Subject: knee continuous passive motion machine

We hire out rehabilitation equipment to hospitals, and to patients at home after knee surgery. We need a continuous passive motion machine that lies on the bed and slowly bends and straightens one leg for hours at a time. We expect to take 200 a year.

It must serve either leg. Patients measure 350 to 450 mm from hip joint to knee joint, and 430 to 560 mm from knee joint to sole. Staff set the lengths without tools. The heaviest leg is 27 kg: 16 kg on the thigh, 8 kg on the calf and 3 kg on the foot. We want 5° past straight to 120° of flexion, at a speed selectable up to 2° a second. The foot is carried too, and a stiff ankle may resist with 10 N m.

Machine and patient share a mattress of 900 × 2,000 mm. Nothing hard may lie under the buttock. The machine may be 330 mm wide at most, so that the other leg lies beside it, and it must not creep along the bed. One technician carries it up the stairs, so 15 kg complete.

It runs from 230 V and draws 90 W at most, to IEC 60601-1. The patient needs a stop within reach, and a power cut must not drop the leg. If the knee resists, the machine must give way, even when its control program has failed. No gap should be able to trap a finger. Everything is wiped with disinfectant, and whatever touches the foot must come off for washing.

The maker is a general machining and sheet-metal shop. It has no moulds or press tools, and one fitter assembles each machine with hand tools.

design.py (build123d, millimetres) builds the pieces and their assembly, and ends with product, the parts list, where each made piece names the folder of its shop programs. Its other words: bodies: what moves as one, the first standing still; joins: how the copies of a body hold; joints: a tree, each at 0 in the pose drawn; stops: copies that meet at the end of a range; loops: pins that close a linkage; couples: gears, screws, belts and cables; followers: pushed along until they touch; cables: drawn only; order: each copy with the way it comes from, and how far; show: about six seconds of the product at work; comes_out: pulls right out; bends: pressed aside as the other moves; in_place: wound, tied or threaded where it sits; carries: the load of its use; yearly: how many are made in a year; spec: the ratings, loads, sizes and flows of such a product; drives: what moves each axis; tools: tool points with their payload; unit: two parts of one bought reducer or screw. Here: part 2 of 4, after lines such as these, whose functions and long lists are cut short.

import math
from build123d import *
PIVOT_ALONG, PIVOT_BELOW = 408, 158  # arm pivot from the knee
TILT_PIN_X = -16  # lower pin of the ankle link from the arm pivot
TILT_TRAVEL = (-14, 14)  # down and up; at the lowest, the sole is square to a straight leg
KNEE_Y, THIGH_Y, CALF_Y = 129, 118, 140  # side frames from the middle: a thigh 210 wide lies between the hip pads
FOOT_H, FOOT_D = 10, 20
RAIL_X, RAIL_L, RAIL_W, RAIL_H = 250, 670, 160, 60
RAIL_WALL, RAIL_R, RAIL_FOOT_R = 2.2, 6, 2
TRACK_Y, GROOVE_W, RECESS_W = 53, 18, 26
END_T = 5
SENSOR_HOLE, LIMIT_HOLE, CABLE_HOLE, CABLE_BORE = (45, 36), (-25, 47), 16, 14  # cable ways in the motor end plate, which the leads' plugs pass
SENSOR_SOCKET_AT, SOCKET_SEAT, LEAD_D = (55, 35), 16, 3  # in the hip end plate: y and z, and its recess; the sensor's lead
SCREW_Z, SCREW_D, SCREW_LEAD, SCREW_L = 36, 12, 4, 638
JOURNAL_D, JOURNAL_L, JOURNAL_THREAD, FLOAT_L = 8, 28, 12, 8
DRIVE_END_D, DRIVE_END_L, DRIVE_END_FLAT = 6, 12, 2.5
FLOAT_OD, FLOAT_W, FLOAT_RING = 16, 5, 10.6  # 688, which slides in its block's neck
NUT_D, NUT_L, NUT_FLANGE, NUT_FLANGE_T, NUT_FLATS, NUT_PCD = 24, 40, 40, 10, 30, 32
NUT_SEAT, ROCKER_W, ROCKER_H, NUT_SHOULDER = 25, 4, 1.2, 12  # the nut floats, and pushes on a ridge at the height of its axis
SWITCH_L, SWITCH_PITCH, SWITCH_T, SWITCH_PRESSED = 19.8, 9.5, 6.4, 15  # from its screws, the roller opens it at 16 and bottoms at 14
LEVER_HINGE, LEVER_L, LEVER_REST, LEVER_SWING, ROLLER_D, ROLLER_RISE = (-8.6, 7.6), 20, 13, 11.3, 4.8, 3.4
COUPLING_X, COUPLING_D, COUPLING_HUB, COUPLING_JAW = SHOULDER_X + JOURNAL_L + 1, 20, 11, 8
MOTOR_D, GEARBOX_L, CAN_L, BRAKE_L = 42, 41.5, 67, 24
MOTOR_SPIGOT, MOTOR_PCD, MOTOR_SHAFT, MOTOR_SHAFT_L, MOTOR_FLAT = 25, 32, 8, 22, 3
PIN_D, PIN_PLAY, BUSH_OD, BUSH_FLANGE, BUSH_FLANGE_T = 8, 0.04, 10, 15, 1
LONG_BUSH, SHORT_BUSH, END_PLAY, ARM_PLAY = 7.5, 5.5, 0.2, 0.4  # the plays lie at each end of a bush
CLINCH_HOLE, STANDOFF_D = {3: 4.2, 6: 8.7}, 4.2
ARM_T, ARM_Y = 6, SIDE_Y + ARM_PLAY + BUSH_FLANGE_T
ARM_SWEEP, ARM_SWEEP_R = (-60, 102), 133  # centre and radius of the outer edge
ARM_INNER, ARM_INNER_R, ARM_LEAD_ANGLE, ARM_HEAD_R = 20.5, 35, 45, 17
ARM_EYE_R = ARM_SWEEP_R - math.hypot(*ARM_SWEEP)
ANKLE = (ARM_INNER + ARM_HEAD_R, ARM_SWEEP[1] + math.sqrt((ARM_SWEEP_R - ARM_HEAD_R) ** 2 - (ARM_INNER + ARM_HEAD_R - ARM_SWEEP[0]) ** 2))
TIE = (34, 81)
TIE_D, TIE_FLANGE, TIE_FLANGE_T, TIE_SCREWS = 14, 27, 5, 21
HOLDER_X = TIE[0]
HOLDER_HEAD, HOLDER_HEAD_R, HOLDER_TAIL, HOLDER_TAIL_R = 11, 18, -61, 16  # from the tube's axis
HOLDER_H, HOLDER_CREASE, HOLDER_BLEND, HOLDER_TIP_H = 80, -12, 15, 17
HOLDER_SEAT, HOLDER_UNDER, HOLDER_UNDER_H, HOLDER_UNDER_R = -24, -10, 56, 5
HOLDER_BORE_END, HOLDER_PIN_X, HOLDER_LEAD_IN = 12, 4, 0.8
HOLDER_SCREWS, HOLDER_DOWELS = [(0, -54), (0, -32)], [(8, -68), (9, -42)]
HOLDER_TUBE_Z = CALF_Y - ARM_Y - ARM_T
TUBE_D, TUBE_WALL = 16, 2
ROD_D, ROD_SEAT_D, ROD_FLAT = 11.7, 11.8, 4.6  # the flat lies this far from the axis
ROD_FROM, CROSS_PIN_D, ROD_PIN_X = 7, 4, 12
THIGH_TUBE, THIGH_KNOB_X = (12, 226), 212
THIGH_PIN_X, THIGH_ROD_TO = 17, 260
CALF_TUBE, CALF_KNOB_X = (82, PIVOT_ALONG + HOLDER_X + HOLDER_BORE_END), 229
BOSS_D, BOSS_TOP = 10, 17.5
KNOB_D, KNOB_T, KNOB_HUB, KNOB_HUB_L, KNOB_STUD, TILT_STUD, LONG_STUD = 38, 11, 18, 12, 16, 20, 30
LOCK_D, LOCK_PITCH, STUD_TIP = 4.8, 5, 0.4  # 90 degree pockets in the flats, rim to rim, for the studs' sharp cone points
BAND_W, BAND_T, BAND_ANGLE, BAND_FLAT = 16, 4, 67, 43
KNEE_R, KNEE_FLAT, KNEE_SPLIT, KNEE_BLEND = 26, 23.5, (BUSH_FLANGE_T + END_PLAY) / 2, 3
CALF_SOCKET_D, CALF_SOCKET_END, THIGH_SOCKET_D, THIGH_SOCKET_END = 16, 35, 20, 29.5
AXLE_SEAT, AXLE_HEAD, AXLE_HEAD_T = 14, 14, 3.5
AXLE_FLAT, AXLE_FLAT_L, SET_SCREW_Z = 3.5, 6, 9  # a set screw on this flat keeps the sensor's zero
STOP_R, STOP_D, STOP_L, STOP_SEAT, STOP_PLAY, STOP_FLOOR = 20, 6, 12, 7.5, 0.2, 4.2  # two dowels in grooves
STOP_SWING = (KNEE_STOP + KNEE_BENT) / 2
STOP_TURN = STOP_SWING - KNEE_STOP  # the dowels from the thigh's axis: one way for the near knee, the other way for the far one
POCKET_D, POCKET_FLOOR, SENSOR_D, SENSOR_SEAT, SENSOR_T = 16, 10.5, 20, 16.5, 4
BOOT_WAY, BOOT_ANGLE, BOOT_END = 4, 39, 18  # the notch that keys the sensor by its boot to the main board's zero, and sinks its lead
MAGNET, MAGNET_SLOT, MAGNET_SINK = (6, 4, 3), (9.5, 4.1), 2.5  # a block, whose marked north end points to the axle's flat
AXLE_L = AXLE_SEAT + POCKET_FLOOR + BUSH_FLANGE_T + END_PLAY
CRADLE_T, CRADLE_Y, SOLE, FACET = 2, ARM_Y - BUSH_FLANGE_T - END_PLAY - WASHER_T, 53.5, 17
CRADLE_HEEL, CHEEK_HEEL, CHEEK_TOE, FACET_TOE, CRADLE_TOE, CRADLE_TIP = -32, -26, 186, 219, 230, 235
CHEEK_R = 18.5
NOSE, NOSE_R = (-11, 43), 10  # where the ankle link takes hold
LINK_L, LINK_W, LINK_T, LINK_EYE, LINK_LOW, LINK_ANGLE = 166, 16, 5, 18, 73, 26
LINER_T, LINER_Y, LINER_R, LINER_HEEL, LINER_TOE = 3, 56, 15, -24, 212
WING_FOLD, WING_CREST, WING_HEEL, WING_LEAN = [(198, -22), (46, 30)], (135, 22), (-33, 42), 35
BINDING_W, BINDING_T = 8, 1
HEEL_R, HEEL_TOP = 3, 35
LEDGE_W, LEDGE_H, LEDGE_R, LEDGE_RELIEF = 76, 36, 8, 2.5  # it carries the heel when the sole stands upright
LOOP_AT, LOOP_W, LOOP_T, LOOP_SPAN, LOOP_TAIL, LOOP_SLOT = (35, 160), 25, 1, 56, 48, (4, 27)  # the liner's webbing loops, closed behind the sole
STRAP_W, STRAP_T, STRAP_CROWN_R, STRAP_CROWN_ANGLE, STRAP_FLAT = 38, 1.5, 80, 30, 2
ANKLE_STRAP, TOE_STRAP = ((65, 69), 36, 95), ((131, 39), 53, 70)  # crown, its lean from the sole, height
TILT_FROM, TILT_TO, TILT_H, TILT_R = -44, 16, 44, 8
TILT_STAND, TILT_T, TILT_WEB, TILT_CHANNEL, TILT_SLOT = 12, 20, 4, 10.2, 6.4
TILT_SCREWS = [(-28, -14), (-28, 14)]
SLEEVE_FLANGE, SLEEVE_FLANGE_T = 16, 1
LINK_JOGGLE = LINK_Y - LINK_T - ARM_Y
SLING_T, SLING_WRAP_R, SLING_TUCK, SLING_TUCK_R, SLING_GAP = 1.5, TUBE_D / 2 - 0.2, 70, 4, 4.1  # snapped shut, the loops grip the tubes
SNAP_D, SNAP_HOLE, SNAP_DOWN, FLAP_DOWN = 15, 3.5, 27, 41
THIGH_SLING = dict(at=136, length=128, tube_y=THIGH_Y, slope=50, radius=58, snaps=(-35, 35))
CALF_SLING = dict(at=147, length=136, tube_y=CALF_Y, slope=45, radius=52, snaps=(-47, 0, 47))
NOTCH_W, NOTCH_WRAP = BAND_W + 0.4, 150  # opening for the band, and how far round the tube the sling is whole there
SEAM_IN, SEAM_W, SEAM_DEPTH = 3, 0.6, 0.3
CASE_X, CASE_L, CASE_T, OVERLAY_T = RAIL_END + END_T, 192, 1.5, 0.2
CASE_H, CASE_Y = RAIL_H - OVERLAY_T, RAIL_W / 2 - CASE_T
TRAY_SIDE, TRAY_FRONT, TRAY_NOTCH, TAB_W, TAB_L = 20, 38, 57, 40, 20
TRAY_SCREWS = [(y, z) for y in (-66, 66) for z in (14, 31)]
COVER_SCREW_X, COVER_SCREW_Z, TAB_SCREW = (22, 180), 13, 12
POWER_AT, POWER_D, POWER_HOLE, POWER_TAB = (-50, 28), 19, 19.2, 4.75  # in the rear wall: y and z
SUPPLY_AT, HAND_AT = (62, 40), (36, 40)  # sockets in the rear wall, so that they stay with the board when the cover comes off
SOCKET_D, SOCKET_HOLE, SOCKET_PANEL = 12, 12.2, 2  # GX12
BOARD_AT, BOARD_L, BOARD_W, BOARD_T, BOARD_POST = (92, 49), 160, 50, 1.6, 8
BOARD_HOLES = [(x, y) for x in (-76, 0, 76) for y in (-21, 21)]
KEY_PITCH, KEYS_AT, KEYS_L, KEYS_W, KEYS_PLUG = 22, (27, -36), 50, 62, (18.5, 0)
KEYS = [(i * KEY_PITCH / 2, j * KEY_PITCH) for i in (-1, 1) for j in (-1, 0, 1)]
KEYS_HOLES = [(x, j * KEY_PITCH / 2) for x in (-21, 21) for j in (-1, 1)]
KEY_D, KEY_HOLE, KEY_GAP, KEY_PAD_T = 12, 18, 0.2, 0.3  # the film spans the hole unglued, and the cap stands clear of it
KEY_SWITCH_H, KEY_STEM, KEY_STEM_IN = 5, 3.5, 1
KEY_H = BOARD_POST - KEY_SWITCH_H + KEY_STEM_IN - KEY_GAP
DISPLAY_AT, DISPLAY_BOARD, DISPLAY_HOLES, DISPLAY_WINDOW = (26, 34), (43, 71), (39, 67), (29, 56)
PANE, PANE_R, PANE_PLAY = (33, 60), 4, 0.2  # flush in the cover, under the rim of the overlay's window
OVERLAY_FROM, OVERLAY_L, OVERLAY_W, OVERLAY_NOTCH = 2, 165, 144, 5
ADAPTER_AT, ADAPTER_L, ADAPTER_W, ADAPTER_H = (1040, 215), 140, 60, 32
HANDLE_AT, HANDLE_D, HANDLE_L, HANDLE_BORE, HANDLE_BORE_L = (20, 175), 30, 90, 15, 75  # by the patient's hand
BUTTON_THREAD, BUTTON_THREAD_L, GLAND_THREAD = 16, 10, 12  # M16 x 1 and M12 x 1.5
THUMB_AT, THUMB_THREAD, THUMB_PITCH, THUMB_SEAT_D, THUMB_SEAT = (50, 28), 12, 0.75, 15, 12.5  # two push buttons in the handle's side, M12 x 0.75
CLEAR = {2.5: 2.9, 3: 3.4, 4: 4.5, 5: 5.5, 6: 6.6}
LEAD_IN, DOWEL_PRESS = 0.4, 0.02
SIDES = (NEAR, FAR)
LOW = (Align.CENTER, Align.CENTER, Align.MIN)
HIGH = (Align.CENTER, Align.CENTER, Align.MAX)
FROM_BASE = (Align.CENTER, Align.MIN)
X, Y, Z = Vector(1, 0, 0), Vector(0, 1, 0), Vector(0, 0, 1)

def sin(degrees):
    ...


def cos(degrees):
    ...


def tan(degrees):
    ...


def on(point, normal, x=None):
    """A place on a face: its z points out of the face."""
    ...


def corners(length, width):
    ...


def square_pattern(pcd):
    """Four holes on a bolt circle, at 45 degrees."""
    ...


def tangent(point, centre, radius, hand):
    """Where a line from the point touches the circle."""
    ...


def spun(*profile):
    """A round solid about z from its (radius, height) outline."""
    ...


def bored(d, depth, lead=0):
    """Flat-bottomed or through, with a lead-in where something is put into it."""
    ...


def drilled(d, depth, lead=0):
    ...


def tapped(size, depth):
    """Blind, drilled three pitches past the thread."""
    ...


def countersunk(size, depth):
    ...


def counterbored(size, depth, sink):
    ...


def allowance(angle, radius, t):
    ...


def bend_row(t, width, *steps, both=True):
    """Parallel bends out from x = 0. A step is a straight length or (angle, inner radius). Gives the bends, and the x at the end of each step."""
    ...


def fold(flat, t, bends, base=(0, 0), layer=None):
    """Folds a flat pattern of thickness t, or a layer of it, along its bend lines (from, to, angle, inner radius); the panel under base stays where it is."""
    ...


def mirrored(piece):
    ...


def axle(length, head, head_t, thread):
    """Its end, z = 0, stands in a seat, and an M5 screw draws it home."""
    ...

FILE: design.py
def frame_tube(ends, knob, pin):
    with BuildPart() as tube:
        with BuildSketch(Plane.YZ.offset(ends[0])):
            Circle(TUBE_D / 2)
            Circle(TUBE_D / 2 - TUBE_WALL, mode=Mode.SUBTRACT)
        extrude(amount=ends[1] - ends[0])
        with Locations(on((knob, 0, -TUBE_D / 2), -Z)):
            bored(CLEAR[6], TUBE_D / 2)
        with Locations(on((pin, TUBE_D / 2, 0), Y)):
            bored(CROSS_PIN_D, TUBE_D)
    return tube.part


def make_thigh_tube():
    return frame_tube(THIGH_TUBE, THIGH_KNOB_X, THIGH_PIN_X)


def make_calf_tube():
    return frame_tube(CALF_TUBE, CALF_KNOB_X, PIVOT_ALONG + HOLDER_X + HOLDER_PIN_X)


def make_knob_boss():
    """Its saddle lies on a tube that runs along x through the origin."""
    with BuildPart() as boss:
        Cylinder(BOSS_D / 2, BOSS_TOP, align=LOW)
        chamfer(boss.edges().sort_by(Axis.Z)[-1], 0.5)
        Cylinder(TUBE_D / 2, 2 * BOSS_D, rotation=(0, 90, 0), mode=Mode.SUBTRACT)
        with Locations((0, 0, BOSS_TOP)):
            bored(6, BOSS_TOP)
    return boss.part


BAND_R = (THIGH_Y - BAND_FLAT - TUBE_D / 2 * cos(BAND_ANGLE)) / sin(BAND_ANGLE)  # to the middle of the strip
BAND_SAG = BAND_R * (1 - cos(BAND_ANGLE)) + TUBE_D / 2 * sin(BAND_ANGLE) + BAND_T / 2


def thigh_band_flat():
    bends, ends = bend_row(BAND_T, BAND_W, BAND_FLAT, (BAND_ANGLE, BAND_R - BAND_T / 2))
    with BuildSketch() as flat:
        Rectangle(2 * ends[-1], BAND_W)
    return flat.sketch, BAND_T, bends


def make_thigh_band():
    with BuildPart() as band:
        add(fold(*thigh_band_flat()))
    return band.part


def knee_half(socket_d, socket_z, socket_end):
    """Half a ball on the knee axis, z, with a socket along x."""
    with BuildPart() as half:
        Sphere(KNEE_R, rotation=(0, 0, 180))
        with BuildSketch(Plane.YZ):
            with Locations((0, socket_z)):
                Circle(socket_d / 2)
                Rectangle(socket_d, socket_z + KNEE_BLEND, align=(Align.CENTER, Align.MAX))
        extrude(amount=socket_end)
        with Locations((0, 0, KNEE_SPLIT)):
            Cylinder(2 * KNEE_R, KNEE_FLAT - KNEE_SPLIT, align=LOW, mode=Mode.INTERSECT)
        crease = [e for e in half.edges() if abs((e @ 0.5).length - KNEE_R) < 0.01 and KNEE_SPLIT + 0.1 < (e @ 0.5).Z < KNEE_FLAT - 0.1 and (e @ 0.5).X > 0]
        fillet(crease, KNEE_BLEND)
    return half.part


def stop_grooves():
    """Each ends where its dowel stands with the knee on the stop."""
    half = STOP_SWING - math.degrees(STOP_PLAY / STOP_R)
    with BuildSketch() as grooves:
        for middle in (0, 180):
            SlotArc(CenterArc((0, 0), STOP_R, middle - half, 2 * half), STOP_D + 2 * STOP_PLAY)
    return grooves.sketch


def stop_places(s):
    return [(STOP_R * cos(turn + s * STOP_TURN), STOP_R * sin(turn + s * STOP_TURN)) for turn in (0, 180)]


def calf_half_blank():
    with BuildPart() as half:
        add(knee_half(CALF_SOCKET_D, CALF_Y - KNEE_Y, CALF_SOCKET_END))
        with Locations(on((CALF_SOCKET_END, 0, CALF_Y - KNEE_Y), X)):
            bored(ROD_SEAT_D, CALF_SOCKET_END - ROD_FROM, LEAD_IN)
        with Locations((0, 0, KNEE_FLAT)):
            countersunk(5, KNEE_FLAT)
        with Locations(on((0, 0, KNEE_SPLIT), -Z)):
            bored(PIN_D, AXLE_SEAT - KNEE_SPLIT, LEAD_IN)
        with Locations(on((ROD_PIN_X, 0, KNEE_SPLIT), -Z)):
            drilled(CROSS_PIN_D, 20)
        with Locations(on((-KNEE_R, 0, SET_SCREW_Z), -X)):
            bored(4, KNEE_R)
    return half.part


def make_calf_knee_half():
    with BuildPart() as half:
        add(calf_half_blank())
        extrude(stop_grooves(), amount=STOP_FLOOR, dir=Z, mode=Mode.SUBTRACT)
    return half.part


def thigh_half_blank():
    with BuildPart() as half:
        add(knee_half(THIGH_SOCKET_D, KNEE_Y - THIGH_Y, THIGH_SOCKET_END))
        with Locations(on((THIGH_SOCKET_END, 0, KNEE_Y - THIGH_Y), X)):
            bored(TUBE_D, THIGH_SOCKET_END - THIGH_TUBE[0], LEAD_IN)
        with Locations((0, 0, KNEE_FLAT)):
            bored(SENSOR_D, KNEE_FLAT - SENSOR_SEAT, 0.3)
            bored(POCKET_D, KNEE_FLAT - POCKET_FLOOR)
        with Locations(on((0, 0, KNEE_SPLIT), -Z)):
            bored(BUSH_OD, POCKET_FLOOR, LEAD_IN)
        with Locations(on((THIGH_PIN_X, 0, KNEE_SPLIT), -Z)):
            bored(CROSS_PIN_D, KNEE_R)
        with Locations(*[on((*spot, KNEE_SPLIT), -Z) for s in SIDES for spot in stop_places(s)]):
            drilled(STOP_D - DOWEL_PRESS, STOP_SEAT + 1, 0.3)
    return half.part


def make_thigh_knee_half():
    with BuildPart() as half:
        add(thigh_half_blank())
        with Locations(Location((0, 0, SENSOR_SEAT), BOOT_ANGLE)):
            Box(KNEE_R, BOOT_WAY, KNEE_R, align=(Align.MIN, Align.CENTER, Align.MIN), mode=Mode.SUBTRACT)
    return half.part


def knee_axle_blank():
    return axle(AXLE_L, AXLE_HEAD, AXLE_HEAD_T, 12)


def magnet_slot():
    with BuildSketch() as slot:
        SlotOverall(*MAGNET_SLOT)
    return slot.sketch


def make_knee_axle():
    """Screwed and keyed to the calf half, it turns in the thigh half; the slot in its head lines the sensor's magnet up with the flat"""
    with BuildPart() as pin:
        add(knee_axle_blank())
        with Locations((-AXLE_FLAT, 0, AXLE_SEAT - SET_SCREW_Z)):
            Box(PIN_D, PIN_D, AXLE_FLAT_L, align=(Align.MAX, Align.CENTER, Align.CENTER), mode=Mode.SUBTRACT)
        with BuildSketch(Plane.XY.offset(AXLE_L + AXLE_HEAD_T)):
            add(magnet_slot())
        extrude(amount=-MAGNET_SINK, mode=Mode.SUBTRACT)
    return pin.part


KNEE_CAP_T = KNEE_FLAT - SENSOR_SEAT - SENSOR_T


def make_knee_cap():
    """Its knurled rim is pressed into the thigh half. The far one covers the sensor"""
    with BuildPart() as cap:
        Cylinder(SENSOR_D / 2 + 0.05, KNEE_CAP_T, align=LOW)
        chamfer(cap.edges().sort_by(Axis.Z)[0], 0.4)
    return cap.part


# ================================================================ arms
TIE_SCREW_AT = [(TIE[0], TIE[1] + s * TIE_SCREWS / 2) for s in SIDES]


def on_arm(spots):
    """From the tube holder's coordinates to the arm's."""
    return [(HOLDER_X + x, PIVOT_BELOW + y) for x, y in spots]


def make_near_arm():
    sweep, head = Vector(ARM_SWEEP), Vector(ANKLE)
    heel = -sweep.normalized() * ARM_EYE_R
    crown = head + (head - sweep).normalized() * ARM_HEAD_R
    lead = Vector(-sin(ARM_LEAD_ANGLE), cos(ARM_LEAD_ANGLE)) * ARM_EYE_R
    throat = Vector(ARM_INNER, lead.Y + (ARM_INNER - lead.X) * tan(ARM_LEAD_ANGLE))
    with BuildPart() as arm:
        with BuildSketch() as outline:
            with BuildLine():
                RadiusArc(heel, crown, -ARM_SWEEP_R)
                RadiusArc(crown, (ARM_INNER, head.Y), -ARM_HEAD_R)
                Polyline((ARM_INNER, head.Y), throat, lead)
                RadiusArc(lead, heel, -ARM_EYE_R)
            make_face()
            fillet(outline.vertices().sort_by_distance(throat)[0], ARM_INNER_R)
        extrude(amount=ARM_T)
        with Locations(*[on((*spot, 0), -Z) for spot in ((0, 0), ANKLE)]):
            bored(BUSH_OD, ARM_T, LEAD_IN)
        with Locations((*TIE, ARM_T)):
            countersunk(5, ARM_T)
        with Locations(*[(*spot, ARM_T) for spot in TIE_SCREW_AT]):
            counterbored(3, ARM_T, 3)
        with Locations(*[on((*spot, 0), -Z) for spot in on_arm(HOLDER_SCREWS)]):
            countersunk(6, ARM_T)
        with Locations(*[(*spot, ARM_T) for spot in on_arm(HOLDER_DOWELS)]):
            bored(5 - DOWEL_PRESS, ARM_T, 0.3)
    return arm.part


def make_far_arm():
    return mirrored(make_near_arm())


def make_tie_bar():
    inner = ARM_Y - TIE_FLANGE_T
    with BuildPart() as bar:
        with BuildSketch(Plane.XZ):
            Polygon((0, -ARM_Y), (TIE_FLANGE / 2, -ARM_Y), (TIE_FLANGE / 2, -inner), (TIE_D / 2, -inner), (TIE_D / 2, inner), (TIE_FLANGE / 2, inner), (TIE_FLANGE / 2, ARM_Y), (0, ARM_Y), align=None)
        revolve(axis=Axis.Z)
        for s in SIDES:
            with Locations(on((0, 0, s * ARM_Y), s * Z, X)):
                tapped(5, 12)
                with Locations((0, TIE_SCREWS / 2), (0, -TIE_SCREWS / 2)):
                    bored(3, TIE_FLANGE_T)
    return bar.part


HOLDER_TIP, HOLDER_TOP = HOLDER_TAIL - HOLDER_TAIL_R, HOLDER_HEAD + HOLDER_HEAD_R


def holder_outline():
    lean = math.degrees(math.asin((HOLDER_HEAD_R - HOLDER_TAIL_R) / (HOLDER_HEAD - HOLDER_TAIL)))
    edge = lambda s, y, r: (s * r * cos(lean), y - r * sin(lean))
    with BuildSketch() as outline:
        with BuildLine():
            ThreePointArc(edge(1, HOLDER_HEAD, HOLDER_HEAD_R), (0, HOLDER_TOP), edge(-1, HOLDER_HEAD, HOLDER_HEAD_R))
            ThreePointArc(edge(-1, HOLDER_TAIL, HOLDER_TAIL_R), (0, HOLDER_TIP), edge(1, HOLDER_TAIL, HOLDER_TAIL_R))
            for s in SIDES:
                Line(edge(s, HOLDER_HEAD, HOLDER_HEAD_R), edge(s, HOLDER_TAIL, HOLDER_TAIL_R))
        make_face()
    return outline.sketch


def make_near_tube_holder():
    """An oval, cranked outward from the arm (z = 0) to the calf tube."""
    rise = (HOLDER_H - HOLDER_TIP_H) / (HOLDER_CREASE - HOLDER_TIP)
    with BuildPart() as holder:
        with BuildSketch():
            add(holder_outline())
        extrude(amount=HOLDER_H)
        with BuildSketch(Plane.YZ) as crank:
            Polygon((HOLDER_TIP - 1, HOLDER_TIP_H - rise), (HOLDER_CREASE, HOLDER_H), (HOLDER_TIP - 1, HOLDER_H), align=None)
            Polygon((HOLDER_SEAT, 0), (HOLDER_TOP + 1, 0), (HOLDER_TOP + 1, HOLDER_UNDER_H), (HOLDER_UNDER, HOLDER_UNDER_H), align=None)
            fillet(crank.vertices().sort_by_distance((HOLDER_UNDER, HOLDER_UNDER_H))[0], HOLDER_UNDER_R)
        extrude(amount=2 * HOLDER_HEAD_R, both=True, mode=Mode.SUBTRACT)
        fillet(holder.edges().filter_by(Axis.X).sort_by(Axis.Z)[-1], HOLDER_BLEND)
        with Locations(on((-HOLDER_HEAD_R, 0, HOLDER_TUBE_Z), -X)):
            bored(TUBE_D, HOLDER_HEAD_R + HOLDER_BORE_END, HOLDER_LEAD_IN)
        with Locations(on((HOLDER_PIN_X, 0, HOLDER_UNDER_H), -Z)):
            drilled(CROSS_PIN_D, 22)
        with Locations(*[on((*spot, 0), -Z) for spot in HOLDER_SCREWS]):
            tapped(6, 16)
        with Locations(*[on((*spot, 0), -Z) for spot in HOLDER_DOWELS]):
            drilled(5, 12, 0.3)
    return holder.part


def make_far_tube_holder():
    return mirrored(make_near_tube_holder())


# ================================================================ foot cradle: x across it (the far side at -x), y along the sole
def foot_cradle_flat():
    setback = 2 * CRADLE_T * tan(22.5)
    bends, (back, facet, facet_top, cheek) = bend_row(CRADLE_T, 4 * CRADLE_TIP, CRADLE_Y - FACET - setback, (45, CRADLE_T), FACET / cos(45) - 2 * setback, (45, CRADLE_T))
    ankle = cheek + SOLE - FACET - setback
    root, turn = CRADLE_HEEL + 2 * CRADLE_T, allowance(90, CRADLE_T, CRADLE_T)
    bends = [((a[0], CRADLE_HEEL), (b[0], CRADLE_TIP), *rest) for a, b, *rest in bends] + [((-LEDGE_W / 2, root - turn / 2), (LEDGE_W / 2, root - turn / 2), 90, CRADLE_T)]
    with BuildSketch() as flat:
        with BuildLine():
            for s in SIDES:
                eye, nose = (s * ankle, 0), (s * (ankle + NOSE[1]), NOSE[0])
                heel, toe = (s * cheek, CHEEK_HEEL), (s * cheek, CHEEK_TOE)
                top = tangent(toe, eye, CHEEK_R, -s)
                Polyline((0, CRADLE_HEEL), (s * facet, CRADLE_HEEL), (s * facet_top, CHEEK_HEEL), heel)
                if s > 0:
                    Line(heel, start := tangent(heel, eye, CHEEK_R, s))
                    ThreePointArc(start, (s * (ankle + CHEEK_R * cos(30)), -CHEEK_R * sin(30)), top)
                else:
                    Line(heel, start := tangent(heel, nose, NOSE_R, s))
                    ThreePointArc(start, (nose[0] + s * NOSE_R, nose[1]), end := tangent(top, nose, NOSE_R, -s))
                    Line(end, top)
                Polyline(top, toe, (s * facet_top, CHEEK_TOE), corner := (s * (facet + 0.7 * (facet_top - facet)), FACET_TOE))
                RadiusArc(corner, (s * facet, CRADLE_TOE), -s * FACET)
                Line((s * facet, CRADLE_TOE), (s * back, CRADLE_TOE))
            ThreePointArc((-back, CRADLE_TOE), (0, CRADLE_TIP), (back, CRADLE_TOE))
        make_face()
        with Locations((0, root + 1)):
            Rectangle(LEDGE_W + 2 * LEDGE_RELIEF, LEDGE_H, align=(Align.CENTER, Align.MAX), mode=Mode.SUBTRACT)
        with Locations((0, root - turn - LEDGE_H + 2 * CRADLE_T)):
            RectangleRounded(LEDGE_W, 2 * LEDGE_H, LEDGE_R, align=FROM_BASE)
        with Locations((ankle, 0), (-ankle, 0), (-ankle - NOSE[1], NOSE[0])):
            Circle(CLINCH_HOLE[6] / 2, mode=Mode.SUBTRACT)
        with Locations(*[(s * (LOOP_SPAN + LOOP_SLOT[0]) / 2, y) for s in SIDES for y in LOOP_AT]):
            RectangleRounded(*LOOP_SLOT, 1, mode=Mode.SUBTRACT)
    return flat.sketch, CRADLE_T, bends


def make_foot_cradle():
    with BuildPart() as cradle:
        add(fold(*foot_cradle_flat()))
    return cradle.part


WING_BEND = allowance(WING_LEAN, LINER_T, LINER_T)


def foot_liner_flat():
    """An open boot: sole, two wings whose tops lean in over the foot, and a heel wall."""
    bends, (sole, wing) = bend_row(LINER_T, 4 * LINER_TOE, LINER_Y - LINER_R - LINER_T, (90, LINER_R))
    bends = [((a[0], LINER_HEEL), (b[0], LINER_TOE), *rest) for a, b, *rest in bends]
    rise = SOLE - CRADLE_T - LOOP_T - LINER_R - LINER_T  # from the wing's foot to the ankle axis
    heel_bend = allowance(90, HEEL_R, LINER_T)
    wall = LINER_HEEL - heel_bend - (LINER_R - HEEL_R)
    neck, inside = sole - LINER_T, LINER_Y - LINER_T - 0.2
    bends.append(((-neck, LINER_HEEL - heel_bend / 2), (neck, LINER_HEEL - heel_bend / 2), 90, HEEL_R))
    with BuildSketch() as flat:
        with BuildLine():
            for s in SIDES:
                spot = lambda p: Vector(s * (wing + rise + p[1]), p[0])
                toe, instep = map(spot, WING_FOLD)
                across = (instep - toe).normalized().cross(Z) * (-s * WING_BEND / 2)
                Polyline((0, LINER_TOE), (s * wing, LINER_TOE), toe - across, toe + across)
                ThreePointArc(toe + across, spot(WING_CREST), instep + across)
                Polyline(instep + across, instep - across, spot(WING_HEEL), (s * wing, WING_HEEL[0]), (s * wing, LINER_HEEL), (s * neck, LINER_HEEL),
                         (s * neck, LINER_HEEL - heel_bend), (s * inside, wall), (s * inside, wall - rise - HEEL_TOP), (0, wall - rise - HEEL_TOP))
                bends.append((tuple(toe)[:2], tuple(instep)[:2], WING_LEAN, LINER_T))
        make_face()
    return flat.sketch, LINER_T, bends


def make_foot_liner():
    with BuildPart() as liner:
        add(fold(*foot_liner_flat()))
    return liner.part


def make_liner_binding():
    """Tape, sewn along the crest of a wing; y runs along the wing's fold, from its middle."""
    toe, instep = map(Vector, WING_FOLD)
    along, crest = (instep - toe).normalized(), Vector(WING_CREST) - (toe + instep) / 2
    with BuildSketch() as wing:
        with BuildLine():
            ends = [(0, s * (instep - toe).length / 2) for s in SIDES]
            ThreePointArc(ends[0], (crest.cross(along).length - WING_BEND / 2, crest.dot(along)), ends[1])
            Line(*ends)
        make_face()
    with BuildPart() as binding:
        with BuildSketch():
            add(wing.sketch)
            with Locations((-BINDING_W, 0)):
                add(wing.sketch, mode=Mode.SUBTRACT)
        extrude(amount=BINDING_T)
    return binding.part


def liner_loop_flat():
    """Sewn under the liner; its tails pass the sole's slots, and one closes on the other."""
    radii = (CRADLE_T / 2, (CRADLE_T + LOOP_T + 0.2) / 2)
    turns = [allowance(180, radius, LOOP_T) for radius in radii]
    bends = [((s * (LOOP_SPAN + turn) / 2, -LOOP_W / 2), (s * (LOOP_SPAN + turn) / 2, LOOP_W / 2), -180, radius) for s, turn, radius in zip(SIDES, turns, radii)]
    with BuildSketch() as flat:
        with Locations(((turns[1] - turns[0]) / 2, 0)):
            RectangleRounded(LOOP_SPAN + sum(turns) + 2 * LOOP_TAIL, LOOP_W, 3)
    return flat.sketch, LOOP_T, bends


def make_liner_loop():
    with BuildPart() as loop:
        add(fold(*liner_loop_flat()))
    return loop.part


def strap_flat(height):
    """An arch of webbing from wing to wing."""
    a = STRAP_CROWN_ANGLE
    corner = (LINER_Y - STRAP_FLAT - STRAP_CROWN_R * sin(a) - STRAP_FLAT * cos(a)) / (1 - sin(a))
    drop = STRAP_T + STRAP_CROWN_R * (1 - cos(a)) + STRAP_FLAT * sin(a) + corner * cos(a)
    bends, ends = bend_row(STRAP_T, STRAP_W, STRAP_FLAT, (-a, STRAP_CROWN_R), STRAP_FLAT, (a - 90, corner), height - drop)
    with BuildSketch() as flat:
        RectangleRounded(2 * ends[-1], STRAP_W, 3)
    return flat.sketch, STRAP_T, bends


def make_ankle_strap():
    with BuildPart() as strap:
        add(fold(*strap_flat(ANKLE_STRAP[2])))
    return strap.part


def make_toe_strap():
    with BuildPart() as strap:
        add(fold(*strap_flat(TOE_STRAP[2])))
    return strap.part


def ankle_link_flat():
    """From the lower pin along x; the joggle takes it inward, +z."""
    setback = 1.5 * LINK_T * tan(LINK_ANGLE / 2)
    slope = LINK_JOGGLE / sin(LINK_ANGLE)
    bends, ends = bend_row(LINK_T, LINK_W, LINK_LOW - setback, (LINK_ANGLE, LINK_T), slope - 2 * setback, (-LINK_ANGLE, LINK_T), LINK_L - LINK_LOW - slope * cos(LINK_ANGLE) - setback, both=False)
    with BuildSketch() as flat:
        Rectangle(ends[-1], LINK_W, align=(Align.MIN, Align.CENTER))
        with Locations((0, 0), (ends[-1], 0)):
            Circle(LINK_EYE / 2)
            Circle(BUSH_OD / 2, mode=Mode.SUBTRACT)
    return flat.sketch, LINK_T, bends, (LINK_EYE, 0)


def make_ankle_link():
    with BuildPart() as link:
        add(fold(*ankle_link_flat()))
    return link.part


def tilt_outline():
    with BuildSketch() as outline:
        with Locations(((TILT_FROM + TILT_TO) / 2, 0)):
            RectangleRounded(TILT_TO - TILT_FROM, TILT_H, TILT_R)
    return outline.sketch


def tilt_slot():
    with BuildSketch() as slot:
        with Locations((TILT_PIN_X, 0)):
            SlotOverall(TILT_TRAVEL[1] - TILT_TRAVEL[0] + 6, TILT_SLOT, rotation=90)
    return slot.sketch

def make_tilt_bracket():
    """It stands on the far side plate and bridges the arm's eye; a nut slides up and down in its channel."""
    with BuildPart() as bracket:
        with BuildSketch():
            add(tilt_outline())
            add(tilt_slot(), mode=Mode.SUBTRACT)
        extrude(amount=TILT_T)
        with Locations((TILT_PIN_X, 0, 0)):
            Box(TILT_TO - TILT_FROM, 2 * TILT_H, TILT_STAND, align=(Align.MIN, Align.CENTER, Align.MIN), mode=Mode.SUBTRACT)
            Box(TILT_CHANNEL, 2 * TILT_H, TILT_T - TILT_WEB, align=LOW, mode=Mode.SUBTRACT)
        with Locations(*[(*spot, TILT_T) for spot in TILT_SCREWS]):
            counterbored(4, TILT_T, 4.5)
    return bracket.part


SLEEVE_L = SLEEVE_FLANGE_T + LONG_BUSH + 2 * END_PLAY


def make_tilt_sleeve():
    """The knob clamps it to the bracket, and the link turns on it"""
    r = (PIN_D - PIN_PLAY) / 2
    with BuildPart() as sleeve:
        with BuildSketch(Plane.XZ):
            Polygon((3.1, 0), (SLEEVE_FLANGE / 2, 0), (SLEEVE_FLANGE / 2, SLEEVE_FLANGE_T), (r, SLEEVE_FLANGE_T), (r, SLEEVE_L - 0.3), (r - 0.3, SLEEVE_L), (3.1, SLEEVE_L), align=None)
        revolve(axis=Axis.Z)
    return sleeve.part


# ================================================================ slings: each end wraps a tube and is snapped back on itself
SLING_STRAIGHT = FLAP_DOWN


def sling_sag(slope, radius, **_):
    """From the tubes' axes to the sling's underside."""
    return (radius + SLING_T / 2) * (1 - cos(slope)) + SLING_STRAIGHT * sin(slope) - (SLING_WRAP_R + SLING_T / 2) * cos(slope) + SLING_T / 2


def sling_flat(length, tube_y, slope, radius, snaps, notched=False, **_):
    wrap, tuck = SLING_WRAP_R + SLING_T / 2, SLING_TUCK_R + SLING_T / 2
    floor = tube_y - (radius + SLING_T / 2 + wrap) * sin(slope) - SLING_STRAIGHT * cos(slope)
    under = (wrap * (1 + cos(SLING_TUCK)) - SLING_GAP - SLING_T - tuck * (1 - cos(SLING_TUCK))) / sin(SLING_TUCK)
    tucked = (wrap + tuck) * sin(SLING_TUCK) + under * cos(SLING_TUCK)
    bends, ends = bend_row(SLING_T, length, floor, (slope, radius), SLING_STRAIGHT, (-180 - SLING_TUCK, SLING_WRAP_R), under, (SLING_TUCK, SLING_TUCK_R), FLAP_DOWN - tucked)
    with BuildSketch() as flat:
        RectangleRounded(2 * ends[-1], length, 2)
        with Locations(*[(s * x, y) for s in SIDES for x in (ends[2] - SNAP_DOWN, ends[-1] - FLAP_DOWN + SNAP_DOWN) for y in snaps]):
            Circle(SNAP_HOLE / 2, mode=Mode.SUBTRACT)
        if notched:
            with Locations(*[(s * ends[-1], 0) for s in SIDES]):
                Rectangle(2 * (ends[-1] - ends[2] - allowance(NOTCH_WRAP, SLING_WRAP_R, SLING_T)), NOTCH_W, mode=Mode.SUBTRACT)
    return flat.sketch, SLING_T, bends


def seam_line(flat, inset=SEAM_IN):
    return flat.face().outer_wire().offset_2d(-inset, kind=Kind.INTERSECTION)


def sling(flat, t, bends):
    groove = Face(seam_line(flat, SEAM_IN - SEAM_W / 2)) - Face(seam_line(flat, SEAM_IN + SEAM_W / 2))
    with BuildPart() as sling:
        add(fold(flat, t, bends))
        add(fold(groove, t, bends, layer=(t - SEAM_DEPTH, t + SEAM_DEPTH)), mode=Mode.SUBTRACT)
    return sling.part


def make_thigh_sling():
    return sling(*sling_flat(**THIGH_SLING, notched=True))


def make_calf_sling():
    return sling(*sling_flat(**CALF_SLING))


def snap_places(at, tube_y, slope, snaps, **_):
    """Where the caps lie on the flaps, in the limb's frame."""
    out = SLING_GAP + SLING_T - SLING_WRAP_R
    return [on((at + x, s * (tube_y - SNAP_DOWN * cos(slope) + out * sin(slope)), -SNAP_DOWN * sin(slope) - out * cos(slope)), (0, s * sin(slope), -cos(slope)), X) for s in SIDES for x in snaps]


# ================================================================ foot-end housing: x from its front, z from its underside
def about(centre, spots):
    return [(centre[0] + x, centre[1] + y) for x, y in spots]


BOARD_POSTS = about(BOARD_AT, BOARD_HOLES)
KEY_POSTS, KEY_SPOTS = about(KEYS_AT, KEYS_HOLES), about(KEYS_AT, KEYS)
DISPLAY_POSTS = about(DISPLAY_AT, corners(*DISPLAY_HOLES))
CEILING = CASE_H - CASE_T


def tray_flat():
    """A floor with a flange at each side, two at the front, and a rear wall whose tab carries the cover."""
    back, turn = 2 * CASE_T, allowance(90, CASE_T, CASE_T)
    front, rear, side = back, CASE_L - back, CASE_Y - back
    up = lambda z: turn + z - back  # from the floor's edge to a height on a wall
    tab = rear + up(CEILING - back)
    bends = [((tab + turn / 2, -TAB_W / 2), (tab + turn / 2, TAB_W / 2))]
    bends += [((front - turn / 2, s * TRAY_NOTCH), (front - turn / 2, s * side)) for s in SIDES]
    bends += [((front, s * (side + turn / 2)), (rear, s * (side + turn / 2))) for s in SIDES]
    bends += [((rear + turn / 2, -side), (rear + turn / 2, side))]
    with BuildSketch() as flat:
        with Locations((rear + (up(back + 1) + up(CEILING)) / 2, 0)):
            RectangleRounded(CEILING - back - 1, 2 * CASE_Y - 0.4, RAIL_R - CASE_T)
        with Locations((tab - 1, 0)):
            Rectangle(2 * TAB_L, TAB_W + 2 * CASE_T, align=(Align.MIN, Align.CENTER), mode=Mode.SUBTRACT)
        with Locations((tab + up(TAB_L), 0)):
            RectangleRounded(2 * TAB_L, TAB_W, 3, align=(Align.MAX, Align.CENTER))
        with Locations((rear, 0)):
            Rectangle(2 * TAB_L, 2 * (side - CASE_T))
        with Locations((CASE_L / 2, 0)):
            Rectangle(rear - front, 2 * side)
            RectangleRounded(rear - front - 2 * CASE_T, 2 * (side + up(TRAY_SIDE)), 3)
        with Locations(*[(front, s * (TRAY_NOTCH + side - CASE_T) / 2) for s in SIDES]):
            RectangleRounded(2 * up(TRAY_FRONT), side - CASE_T - TRAY_NOTCH, 3)
        holes = [(STANDOFF_D, BOARD_POSTS), (CLINCH_HOLE[3], [(x, s * (side + up(COVER_SCREW_Z))) for x in COVER_SCREW_X for s in SIDES] + [(tab + up(TAB_SCREW), 0)]),
                 (CLEAR[4], [(front - up(z), y) for y, z in TRAY_SCREWS]), (POWER_HOLE, [(rear + up(POWER_AT[1]), POWER_AT[0])]), (SOCKET_HOLE, [(rear + up(z), y) for y, z in (SUPPLY_AT, HAND_AT)])]
        for d, spots in holes:
            with Locations(*spots):
                Circle(d / 2, mode=Mode.SUBTRACT)
    return flat.sketch, CASE_T, [(a, b, 90, CASE_T) for a, b in bends], (CASE_L / 2, 0)


def make_tray():
    with BuildPart() as tray:
        add(fold(*tray_flat()))
    return tray.part


def cover_flat():
    """Its x runs across the machine toward the near side, and its y from the front."""
    bends, (_, corner, hem) = bend_row(CASE_T, CASE_L, RAIL_W / 2 - RAIL_R, (-90, RAIL_R - CASE_T), CASE_H - RAIL_R)
    on_top = lambda spots: [(-y, x - CASE_L / 2) for x, y in spots]
    with BuildSketch() as flat:
        RectangleRounded(2 * hem, CASE_L, 2)
        holes = [(KEY_HOLE, on_top(KEY_SPOTS)), (STANDOFF_D, on_top(KEY_POSTS + DISPLAY_POSTS)),
                 (CLEAR[3], on_top([(CASE_L - TAB_SCREW, 0)] + [(x, s * (hem - COVER_SCREW_Z)) for x in COVER_SCREW_X for s in SIDES]))]
        for d, spots in holes:
            with Locations(*spots):
                Circle(d / 2, mode=Mode.SUBTRACT)
        with Locations(*on_top([DISPLAY_AT])):
            RectangleRounded(PANE[1] + 2 * PANE_PLAY, PANE[0] + 2 * PANE_PLAY, PANE_R + PANE_PLAY, mode=Mode.SUBTRACT)
    return flat.sketch, CASE_T, bends


def make_cover():
    with BuildPart() as cover:
        add(fold(*cover_flat()))
    return cover.part


def make_overlay():
    """A film, self-adhesive except over the keys' holes, where it flexes; round its window it seals on the pane."""
    with BuildPart() as overlay:
        with BuildSketch():
            with Locations((OVERLAY_FROM + OVERLAY_L / 2, 0)):
                RectangleRounded(OVERLAY_L, OVERLAY_W, 3)
            with Locations(DISPLAY_AT):
                RectangleRounded(*DISPLAY_WINDOW, 2, mode=Mode.SUBTRACT)
            with Locations((OVERLAY_FROM, TRACK_Y)):
                RectangleRounded(2 * OVERLAY_NOTCH, GROOVE_W, 1, mode=Mode.SUBTRACT)
        extrude(amount=OVERLAY_T)
    return overlay.part


def make_pane():
    with BuildPart() as pane:
        with BuildSketch():
            RectangleRounded(*PANE, PANE_R)
        extrude(amount=CASE_T)
    return pane.part


def make_key_pad():
    """Soft, so that it leaves the film free to bend."""
    with BuildPart() as pad:
        Cylinder(KEY_D / 2, KEY_PAD_T, align=LOW)
    return pad.part


def make_key_cap():
    with BuildPart() as cap:
        Cylinder(KEY_D / 2, KEY_H, align=LOW)
        chamfer(cap.edges().sort_by(Axis.Z)[-1], 0.5)
        with Locations(on((0, 0, 0), -Z)):
            bored(KEY_STEM - 0.08, KEY_STEM_IN)
    return cap.part


def bare_board(length, width, holes):
    with BuildPart() as board:
        with BuildSketch():
            Rectangle(length, width)
            with Locations(*holes):
                Circle(1.6, mode=Mode.SUBTRACT)
        extrude(amount=BOARD_T)
    return board.part


def make_main_board():
    return bare_board(BOARD_L, BOARD_W, BOARD_HOLES)


def make_key_board():
    return bare_board(KEYS_L, KEYS_W, KEYS_HOLES)


THUMB_SEATS = [on((0, -THUMB_SEAT, z), -Y, Z) for z in THUMB_AT]


def switch_handle_blank():
    with BuildPart() as handle:
        Cylinder(HANDLE_D / 2, HANDLE_L, align=LOW)
        fillet(handle.edges().filter_by(GeomType.CIRCLE), 4)
        with Locations((0, 0, HANDLE_L)):
            drilled(HANDLE_BORE, HANDLE_BORE_L)
            bored(BUTTON_THREAD, BUTTON_THREAD_L + 2)
        with Locations(on((0, 0, 0), -Z)):
            bored(GLAND_THREAD, HANDLE_L - HANDLE_BORE_L)
    return handle.part


def make_switch_handle():
    """The patient's stop button screws into its top, the run and straighten buttons into its side, and the cable gland into its bottom."""
    with BuildPart() as handle:
        add(switch_handle_blank())
        with Locations(*THUMB_SEATS):
            Cylinder(THUMB_SEAT_D / 2, HANDLE_D, align=LOW, mode=Mode.SUBTRACT)
            bored(THUMB_THREAD, THUMB_SEAT)
    return handle.part


# ================================================================ standard parts
CAP_HEADS = {2: (3.8, 2, 1.5), 3: (5.5, 3, 2.5), 4: (7, 4, 3)}  # diameter, height, key
BUTTON_HEADS = {2.5: (4.7, 1.4, 1.5), 3: (5.7, 1.65, 2), 4: (7.6, 2.2, 2.5), 6: (10.5, 3.3, 4)}
FLAT_KEYS = {4: 2.5, 5: 3, 6: 4}
CLINCH_BODY = {3: (6.3, 1.5), 6: (11, 4)}


def tube(outer, inner, start, end):
    return spun((inner / 2, start), (outer / 2, start), (outer / 2, end), (inner / 2, end))


def socket_screw(size, length, head, key):
    top = head[-1][1]
    with BuildPart() as screw:
        add(spun((0, -length), (0.38 * size, -length), (size / 2, 0.12 * size - length), *head, (0, top)))
        with BuildSketch(Plane.XY.offset(top)):
            RegularPolygon(key / 2, 6, major_radius=False)
        extrude(amount=-0.4 * size, mode=Mode.SUBTRACT)
    return screw.part


def cap_screw(size, length):
    d, h, key = CAP_HEADS[size]
    return socket_screw(size, length, [(size / 2, 0), (d / 2, 0), (d / 2, 0.9 * h), (0.45 * d, h)], key)


def button_screw(size, length):
    d, h, key = BUTTON_HEADS[size]
    return socket_screw(size, length, [(size / 2, 0), (d / 2, 0), (d / 2, 0.15 * h), (0.42 * d, 0.6 * h), (0.25 * d, h)], key)


def flat_screw(size, length):
    return socket_screw(size, length, [(size / 2, -0.62 * size), (1.12 * size, 0)], FLAT_KEYS[size])


def set_screw(size, length):
    return socket_screw(size, length, [(size / 2, 0)], size / 2)


def hex_nut(size, flats, height):
    with BuildPart() as nut:
        with BuildSketch():
            RegularPolygon(flats / 2, 6, major_radius=False)
        extrude(amount=height)
        add(spun((size / 2, 0), (flats / 2, 0), (0.6 * flats, 0.06 * flats), (0.6 * flats, height - 0.06 * flats), (flats / 2, height), (size / 2, height)), mode=Mode.INTERSECT)
    return nut.part


def lock_nut(size, flats, hexagon, height):
    with BuildPart() as nut:
        add(hex_nut(size, flats, hexagon))
        add(spun((size / 2, hexagon), (0.47 * flats, hexagon), (0.4 * flats, height), (size / 2, height)))
    return nut.part


def clinch_nut(size):
    (d, h), shank = CLINCH_BODY[size], CLINCH_HOLE[size] / 2
    return spun((size / 2, -0.9), (shank, -0.9), (shank, 0), (d / 2, 0), (d / 2, h), (size / 2, h))


def dowel(d, length):
    return spun((0, 0), (0.4 * d, 0), (d / 2, d / 10), (d / 2, length - d / 10), (0.4 * d, length), (0, length))


def spring_pin(length):
    r = CROSS_PIN_D / 2
    with BuildPart() as pin:
        add(spun((r - 0.8, 0), (r - 0.4, 0), (r, -0.75), (r, 0.75 - length), (r - 0.4, -length), (r - 0.8, -length)))
        with Locations((0, -r, 0)):
            Box(0.5, 2 * r, length, align=HIGH, mode=Mode.SUBTRACT)
    return pin.part


def bush(length):
    bore, body, end = PIN_D / 2, BUSH_OD / 2, BUSH_FLANGE_T - length
    return spun((bore, end), (body - 0.4, end), (body, end + 0.8), (body, 0), (BUSH_FLANGE / 2, 0), (BUSH_FLANGE / 2, BUSH_FLANGE_T), (bore + 0.3, BUSH_FLANGE_T), (bore, BUSH_FLANGE_T - 0.3))


def make_cable_bush():
    bore, body = CABLE_BORE / 2, CABLE_HOLE / 2
    return spun((bore, -END_T), (body - 0.3, -END_T), (body, 0.8 - END_T), (body, 0), (body + 1, 0), (body + 1, 1), (bore + 0.4, 1), (bore, 0.6))


def make_shoulder_screw():
    """z = 0 is the shoulder's end."""
    top = NUT_SHOULDER + 3
    return socket_screw(3, 7, [(1.5, -1.5), (1.1, -1.5), (1.1, 0), (2, 0), (2, NUT_SHOULDER), (3.5, NUT_SHOULDER), (3.5, top - 0.3), (3.2, top)], 2)


def make_circlip():
    """DIN 471 for an 8 mm shaft"""
    with BuildPart() as clip:
        with BuildSketch():
            with Locations((0, 0.3)):
                Circle(5)
            with Locations((0, -4.6)):
                RectangleRounded(6.6, 4.6, 1)
            Circle(3.8, mode=Mode.SUBTRACT)
            Rectangle(1.8, 10, align=(Align.CENTER, Align.MAX), mode=Mode.SUBTRACT)
            with Locations((-2.1, -5.4), (2.1, -5.4)):
                Circle(0.6, mode=Mode.SUBTRACT)
        extrude(amount=0.8)
    return clip.part


def lobed_knob():
    """z = 0 is the face of its hub; the stud points down."""
    with BuildPart() as knob:
        with BuildSketch(Plane.XY.offset(KNOB_HUB_L)) as grip:
            Circle(KNOB_D / 2)
            with PolarLocations(KNOB_D / 2 + 9, 6):
                Circle(11.5, mode=Mode.SUBTRACT)
            fillet(grip.vertices(), 3)
        extrude(amount=KNOB_T)
        with BuildSketch(Plane.XZ) as dome:
            with BuildLine():
                Polyline((0, KNOB_HUB_L + KNOB_T), (0, KNOB_HUB_L), (KNOB_D / 2 - 0.6, KNOB_HUB_L), (KNOB_D / 2 + 1, KNOB_HUB_L + 1.6), rim := (KNOB_D / 2 + 1, KNOB_HUB_L + KNOB_T - 2))
                TangentArc((0, KNOB_HUB_L + KNOB_T), rim, tangent=X)
            make_face()
        revolve(axis=Axis.Z, mode=Mode.INTERSECT)
        Cylinder(KNOB_HUB / 2, KNOB_HUB_L, align=LOW)
        Cylinder(3, KNOB_HUB_L, align=LOW, mode=Mode.SUBTRACT)
    return knob.part


def knob_stud(length, tip=STUD_TIP):
    return spun((0, -length), (tip / 2, -length), (3, 3 - tip / 2 - length), (3, KNOB_HUB_L), (0, KNOB_HUB_L))


def rubber_foot(height):
    return spun((0, -height), (0.42 * FOOT_D, -height), (FOOT_D / 2, 0), (0, 0))


def make_snap_cap():
    """Press stud, as set through two layers of sling: cap, socket, stud and post follow each other down z."""
    with BuildPart() as cap:
        Cylinder(SNAP_D / 2, 2, align=LOW)
        fillet(cap.edges().sort_by(Axis.Z)[-1], 1.7)
        Cylinder(1.65, SLING_T + 0.4, align=HIGH)
    return cap.part


def make_snap_socket():
    return spun(*[(r, z - SLING_T) for r, z in [(1.65, 0), (6, 0), (6.4, -0.9), (6, -1.75), (3.9, -1.75), (3.9, -3.5), (3.05, -3.5), (3.05, -0.4), (1.65, -0.4)]])


def make_snap_stud():
    return spun(*[(r, z - SLING_T - SLING_GAP) for r, z in [(1.65, 0), (6.25, 0), (6.25, 0.6), (2.65, 0.6), (2.65, 1.6), (3, 2.3), (2.4, 3.1), (1.65, 3.1)]])


def make_snap_post():
    return spun(*[(r, z - 2 * SLING_T - SLING_GAP) for r, z in [(1.3, -0.6), (5.2, -0.6), (5.5, 0), (1.65, 0), (1.65, SLING_T + 2.3), (1.3, SLING_T + 2.3)]])


# ================================================================ bought units of the drive
def make_ball_screw():
    """z runs from the fixed bearings' shoulder toward the hip."""
    r, journal, end, groove = SCREW_D / 2, JOURNAL_D / 2, -JOURNAL_L - DRIVE_END_L, SCREW_L + FLOAT_W
    with BuildPart() as screw:
        add(spun((0, end), (DRIVE_END_D / 2 - 0.5, end), (DRIVE_END_D / 2, end + 0.5), (DRIVE_END_D / 2, -JOURNAL_L), (journal - 0.6, -JOURNAL_L), (journal, 0.6 - JOURNAL_L), (journal, 0),
                 (r - 0.3, 0), (r, 0.3), (r, SCREW_L - 0.3), (r - 0.3, SCREW_L), (journal, SCREW_L), (journal, groove), (3.8, groove), (3.8, groove + 0.9), (journal, groove + 0.9),
                 (journal, SCREW_L + FLOAT_L - 0.5), (journal - 0.5, SCREW_L + FLOAT_L), (0, SCREW_L + FLOAT_L)))
        with Locations((DRIVE_END_FLAT, 0, end)):
            Box(DRIVE_END_D, DRIVE_END_D, DRIVE_END_L - 2, align=(Align.MIN, Align.CENTER, Align.MIN), mode=Mode.SUBTRACT)
    return screw.part


def make_ball_nut():
    """Its flange seats at z = 0."""
    body = NUT_L - NUT_FLANGE_T
    with BuildPart() as nut:
        with BuildSketch():
            Circle(NUT_FLANGE / 2)
            Rectangle(NUT_FLANGE, NUT_FLATS, mode=Mode.INTERSECT)
            with Locations(*square_pattern(NUT_PCD)):
                Circle(CLEAR[4] / 2, mode=Mode.SUBTRACT)
        extrude(amount=-NUT_FLANGE_T)
        add(spun((0, 0), (NUT_D / 2, 0), (NUT_D / 2, body - 0.8), (NUT_D / 2 - 0.8, body), (0, body)))
        Cylinder(SCREW_D / 2, 2 * NUT_L, mode=Mode.SUBTRACT)
    return nut.part


def inner_ring(split, width):
    return tube(split, JOURNAL_D, 0, width)


def outer_ring(outside, split, width):
    return tube(outside, split + 0.2, 0, width)


def jaws(*turns):
    """Sectors between a jaw coupling's hubs: (angle of the middle, angle across)."""
    with BuildSketch() as sectors:
        for middle, across in turns:
            Polygon((0, 0), *[(COUPLING_D * cos(middle + s * across / 2), COUPLING_D * sin(middle + s * across / 2)) for s in SIDES], align=None)
        Circle(COUPLING_D / 2, mode=Mode.INTERSECT)
        Circle(4.5, mode=Mode.SUBTRACT)
    return sectors.sketch


def coupling_hub(bore, first_jaw):
    with BuildPart() as hub:
        Cylinder(COUPLING_D / 2, COUPLING_HUB, align=LOW)
        with BuildSketch(Plane.XY.offset(COUPLING_HUB)):
            add(jaws((first_jaw, 50), (first_jaw + 180, 50)))
        extrude(amount=COUPLING_JAW - 0.5)
        Cylinder(bore / 2, COUPLING_HUB, align=LOW, mode=Mode.SUBTRACT)
        with Locations(on((COUPLING_D / 2, 0, COUPLING_HUB / 2), X)):
            bored(4, COUPLING_D / 2)
    return hub.part


def make_coupling_spider():
    with BuildPart() as spider:
        with BuildSketch():
            add(jaws(*[(45 + 90 * i, 40) for i in range(4)]))
            Circle(4.5)
        extrude(amount=COUPLING_JAW)
    return spider.part


def make_gearbox():
    with BuildPart() as box:
        Cylinder(MOTOR_D / 2, GEARBOX_L, align=HIGH)
        chamfer(box.edges().filter_by(GeomType.CIRCLE), 0.4)
        Cylinder(MOTOR_SPIGOT / 2, 2.5, align=LOW)
        with Locations(*square_pattern(MOTOR_PCD)):
            bored(4, 8)
        Cylinder(MOTOR_SHAFT / 2 + 0.1, 16, mode=Mode.SUBTRACT)
    return box.part


MOTOR_END = GEARBOX_L + CAN_L
MOTOR_TAGS = [(0, MOTOR_D / 2 + 3, z - MOTOR_END) for z in (16, 8, -5, -11)]  # the motor's pair, then the brake's


def motor_drum(start, length, tags):
    with BuildPart() as drum:
        with Locations((0, 0, -start)):
            Cylinder(MOTOR_D / 2 - 0.1, length, align=HIGH)
        chamfer(drum.edges().filter_by(GeomType.CIRCLE), 0.6)
        with Locations(*tags):
            Box(0.5, 8, 2.8)
    return drum.part


def make_motor_shaft():
    with BuildPart() as shaft:
        add(spun((0, -8), (MOTOR_SHAFT / 2, -8), (MOTOR_SHAFT / 2, MOTOR_SHAFT_L - 0.4), (MOTOR_SHAFT / 2 - 0.4, MOTOR_SHAFT_L), (0, MOTOR_SHAFT_L)))
        with Locations((MOTOR_FLAT, 0, MOTOR_SHAFT_L)):
            Box(MOTOR_SHAFT, MOTOR_SHAFT, 16, align=(Align.MIN, Align.CENTER, Align.MAX), mode=Mode.SUBTRACT)
    return shaft.part


SWITCH_LEADS = [(-SWITCH_L / 2, y, 0) for y in (-4.4, -6.2)]  # common and normally closed


def make_limit_switch():
    """About the middle between its screws; its leads leave the end of the potted base, -x."""
    with BuildPart() as case:
        with BuildSketch():
            with Locations((0, 7.3)):
                RectangleRounded(SWITCH_L, 15, 0.4, align=(Align.CENTER, Align.MAX))
            with Locations(*[(s * SWITCH_PITCH / 2, 0) for s in SIDES]):
                Circle(1.2, mode=Mode.SUBTRACT)
        extrude(amount=SWITCH_T / 2, both=True)
        with Locations(LEVER_HINGE):
            Cylinder(0.65, 3.8, mode=Mode.SUBTRACT)
    return case.part


def make_limit_lever():
    with BuildPart() as lever:
        with Locations(Location(LEVER_HINGE, LEVER_REST)):
            Cylinder(0.6, 3.6)
            Box(LEVER_L, 0.3, 3.6, align=(Align.MIN, Align.CENTER, Align.CENTER))
            with Locations((LEVER_L, ROLLER_RISE, 0)):
                Cylinder(ROLLER_D / 2, 3)
            with Locations(*[(LEVER_L - 1, 0, s * 1.6) for s in SIDES]):
                Box(4, ROLLER_RISE + 0.8, 0.4, align=(Align.CENTER, Align.MIN, Align.CENTER))
    return lever.part


# ================================================================ bought electrics
def make_adapter():
    """Its lead leaves by the boot at -x; the mains cord goes into the IEC 60320 C8 inlet at +x."""
    with BuildPart() as adapter:
        Box(ADAPTER_L, ADAPTER_W, ADAPTER_H, align=LOW)
        fillet(adapter.edges(), 4)
        with Locations(on((-ADAPTER_L / 2, 0, ADAPTER_H / 2), -X)):
            Cone(5.5, 3.5, 20, align=LOW)
        with BuildSketch(Plane.YZ.offset(ADAPTER_L / 2)):
            with Locations((0, ADAPTER_H / 2)):
                SlotOverall(19, 10)
                with GridLocations(8.6, 0, 2, 1):
                    Circle(1.2, mode=Mode.SUBTRACT)
        extrude(amount=-16, mode=Mode.SUBTRACT)
    return adapter.part


def make_power_switch():
    """z = 0 is the outside of the panel."""
    with BuildPart() as body:
        add(spun((0, -30), (8.5, -30), (8.5, -16), (POWER_D / 2, -16), (POWER_D / 2, 0), (11, 0), (11, 1.2), (10.2, 2), (7.35, 2), (7.35, -4), (0, -4)))
        with Locations(*[(x, 0, -30) for x in (-POWER_TAB, 0, POWER_TAB)]):
            Box(0.5, 2.8, 7, align=HIGH)
    return body.part


def make_socket():
    """GX12; z = 0 is the back of the panel."""
    return spun((0, -10), (3.5, -10), (3.5, -6.5), (SOCKET_D / 2, -6.5), (SOCKET_D / 2, -2), (7.5, -2), (7.5, 0), (SOCKET_D / 2, 0), (SOCKET_D / 2, 9.5), (4.8, 9.5), (4.8, 1), (0, 1))


def make_plug():
    return spun((0, 0), (4.7, 0), (4.7, 8.6), (SOCKET_D / 2, 8.6), (SOCKET_D / 2, 3.5), (7.5, 3.5), (7.5, 12), (6.5, 12), (6.5, 23), (4.5, 26), (4.5, 34), (2.5, 34), (2.5, 20), (0, 20))


DISPLAY_PLUG = (DISPLAY_BOARD[0] / 2 - 1, 0, -4)


def make_display():
    """z = 0 is the front of its board."""
    with BuildPart() as display:
        with BuildSketch():
            Rectangle(*DISPLAY_BOARD)
            with Locations(*corners(*DISPLAY_HOLES)):
                Circle(CLEAR[2.5] / 2, mode=Mode.SUBTRACT)
        extrude(amount=-BOARD_T)
        with Locations((DISPLAY_PLUG[0], 0, -BOARD_T)):  # plug
            Box(8, 12, 4.8, align=(Align.MAX, Align.CENTER, Align.MAX))
        Box(40, 62, 5, align=LOW)
        with Locations((0, 0, 5)):
            Box(29.5, 57, 1, mode=Mode.SUBTRACT)
    return display.part


def make_key_switch():
    with BuildPart() as body:
        Box(6, 6, 3.5, align=LOW)
        with GridLocations(0, 4.5, 1, 2):
            Box(9, 0.7, 0.3, align=LOW)
        with Locations((0, 0, 3.5)):
            bored(3.7, 1.3)
    return body.part


def make_key_plunger():
    return tube(KEY_STEM, 0, 2.7, KEY_SWITCH_H)


def make_knee_sensor():
    """Potted. Its zero lies along its square boot, +x, by which the lead leaves."""
    with BuildPart() as sensor:
        Cylinder(SENSOR_D / 2 - 0.1, SENSOR_T, align=LOW)
        Box(BOOT_END, BOOT_WAY - 0.1, SENSOR_T, align=(Align.MIN, Align.CENTER, Align.MIN))
    return sensor.part


def cable_tie(d):
    """Drawn tight round a tube or rod on z, and round the sensor's lead at +x."""
    with BuildPart() as tie:
        with BuildSketch():
            with BuildLine():
                lean = math.degrees(math.acos((d - LEAD_D) / (d + LEAD_D)))
                rim = lambda x, r, angle: (x + r * cos(angle), r * sin(angle))
                ThreePointArc(*[rim(0, d / 2, angle) for angle in (lean, 180, -lean)])
                ThreePointArc(*[rim((d + LEAD_D) / 2, LEAD_D / 2, angle) for angle in (lean, 0, -lean)])
                for s in SIDES:
                    Line(rim(0, d / 2, s * lean), rim((d + LEAD_D) / 2, LEAD_D / 2, s * lean))
            inside = make_face()
            offset(amount=1)
            add(inside, mode=Mode.SUBTRACT)
        extrude(amount=1.25, both=True)
        with Locations((0, d / 2 + 0.5, 0)):
            Box(5, 3.6, 4.7, align=(Align.CENTER, Align.MIN, Align.CENTER))
    return tie.part


def make_stop_switch():
    with BuildPart() as body:
        add(spun((0, -20), (7, -20), (7, -BUTTON_THREAD_L), (BUTTON_THREAD / 2, -BUTTON_THREAD_L), (BUTTON_THREAD / 2, 0), (10, 0), (10, 4), (9, 5), (6.7, 5), (6.7, -3), (0, -3)))
        with Locations((-4, 0, -20), (4, 0, -20)):
            Box(0.5, 2.8, 6, align=HIGH)
    return body.part


def make_stop_button():
    with BuildPart() as head:
        add(spun((0, 2), (6.55, 2), (6.55, 10), (15, 10), (15, 21), (0, 21)))
        fillet(head.edges().sort_by(Axis.Z)[-1], 7)
    return head.part


def make_thumb_switch():
    """z = 0 is its seat."""
    with BuildPart() as body:
        add(spun((0, -12), (5, -12), (5, -9), (THUMB_THREAD / 2, -9), (THUMB_THREAD / 2, 0), (7.25, 0), (7.25, 2.4), (6.6, 3), (4.6, 3), (4.6, -1), (0, -1)))
        with Locations((-2.5, 0, -12), (2.5, 0, -12)):
            Box(0.5, 2, 4, align=HIGH)
    return body.part


def make_thumb_button():
    with BuildPart() as head:
        add(tube(9, 0, 1, 5))
        fillet(head.edges().sort_by(Axis.Z)[-1], 1.2)
    return head.part
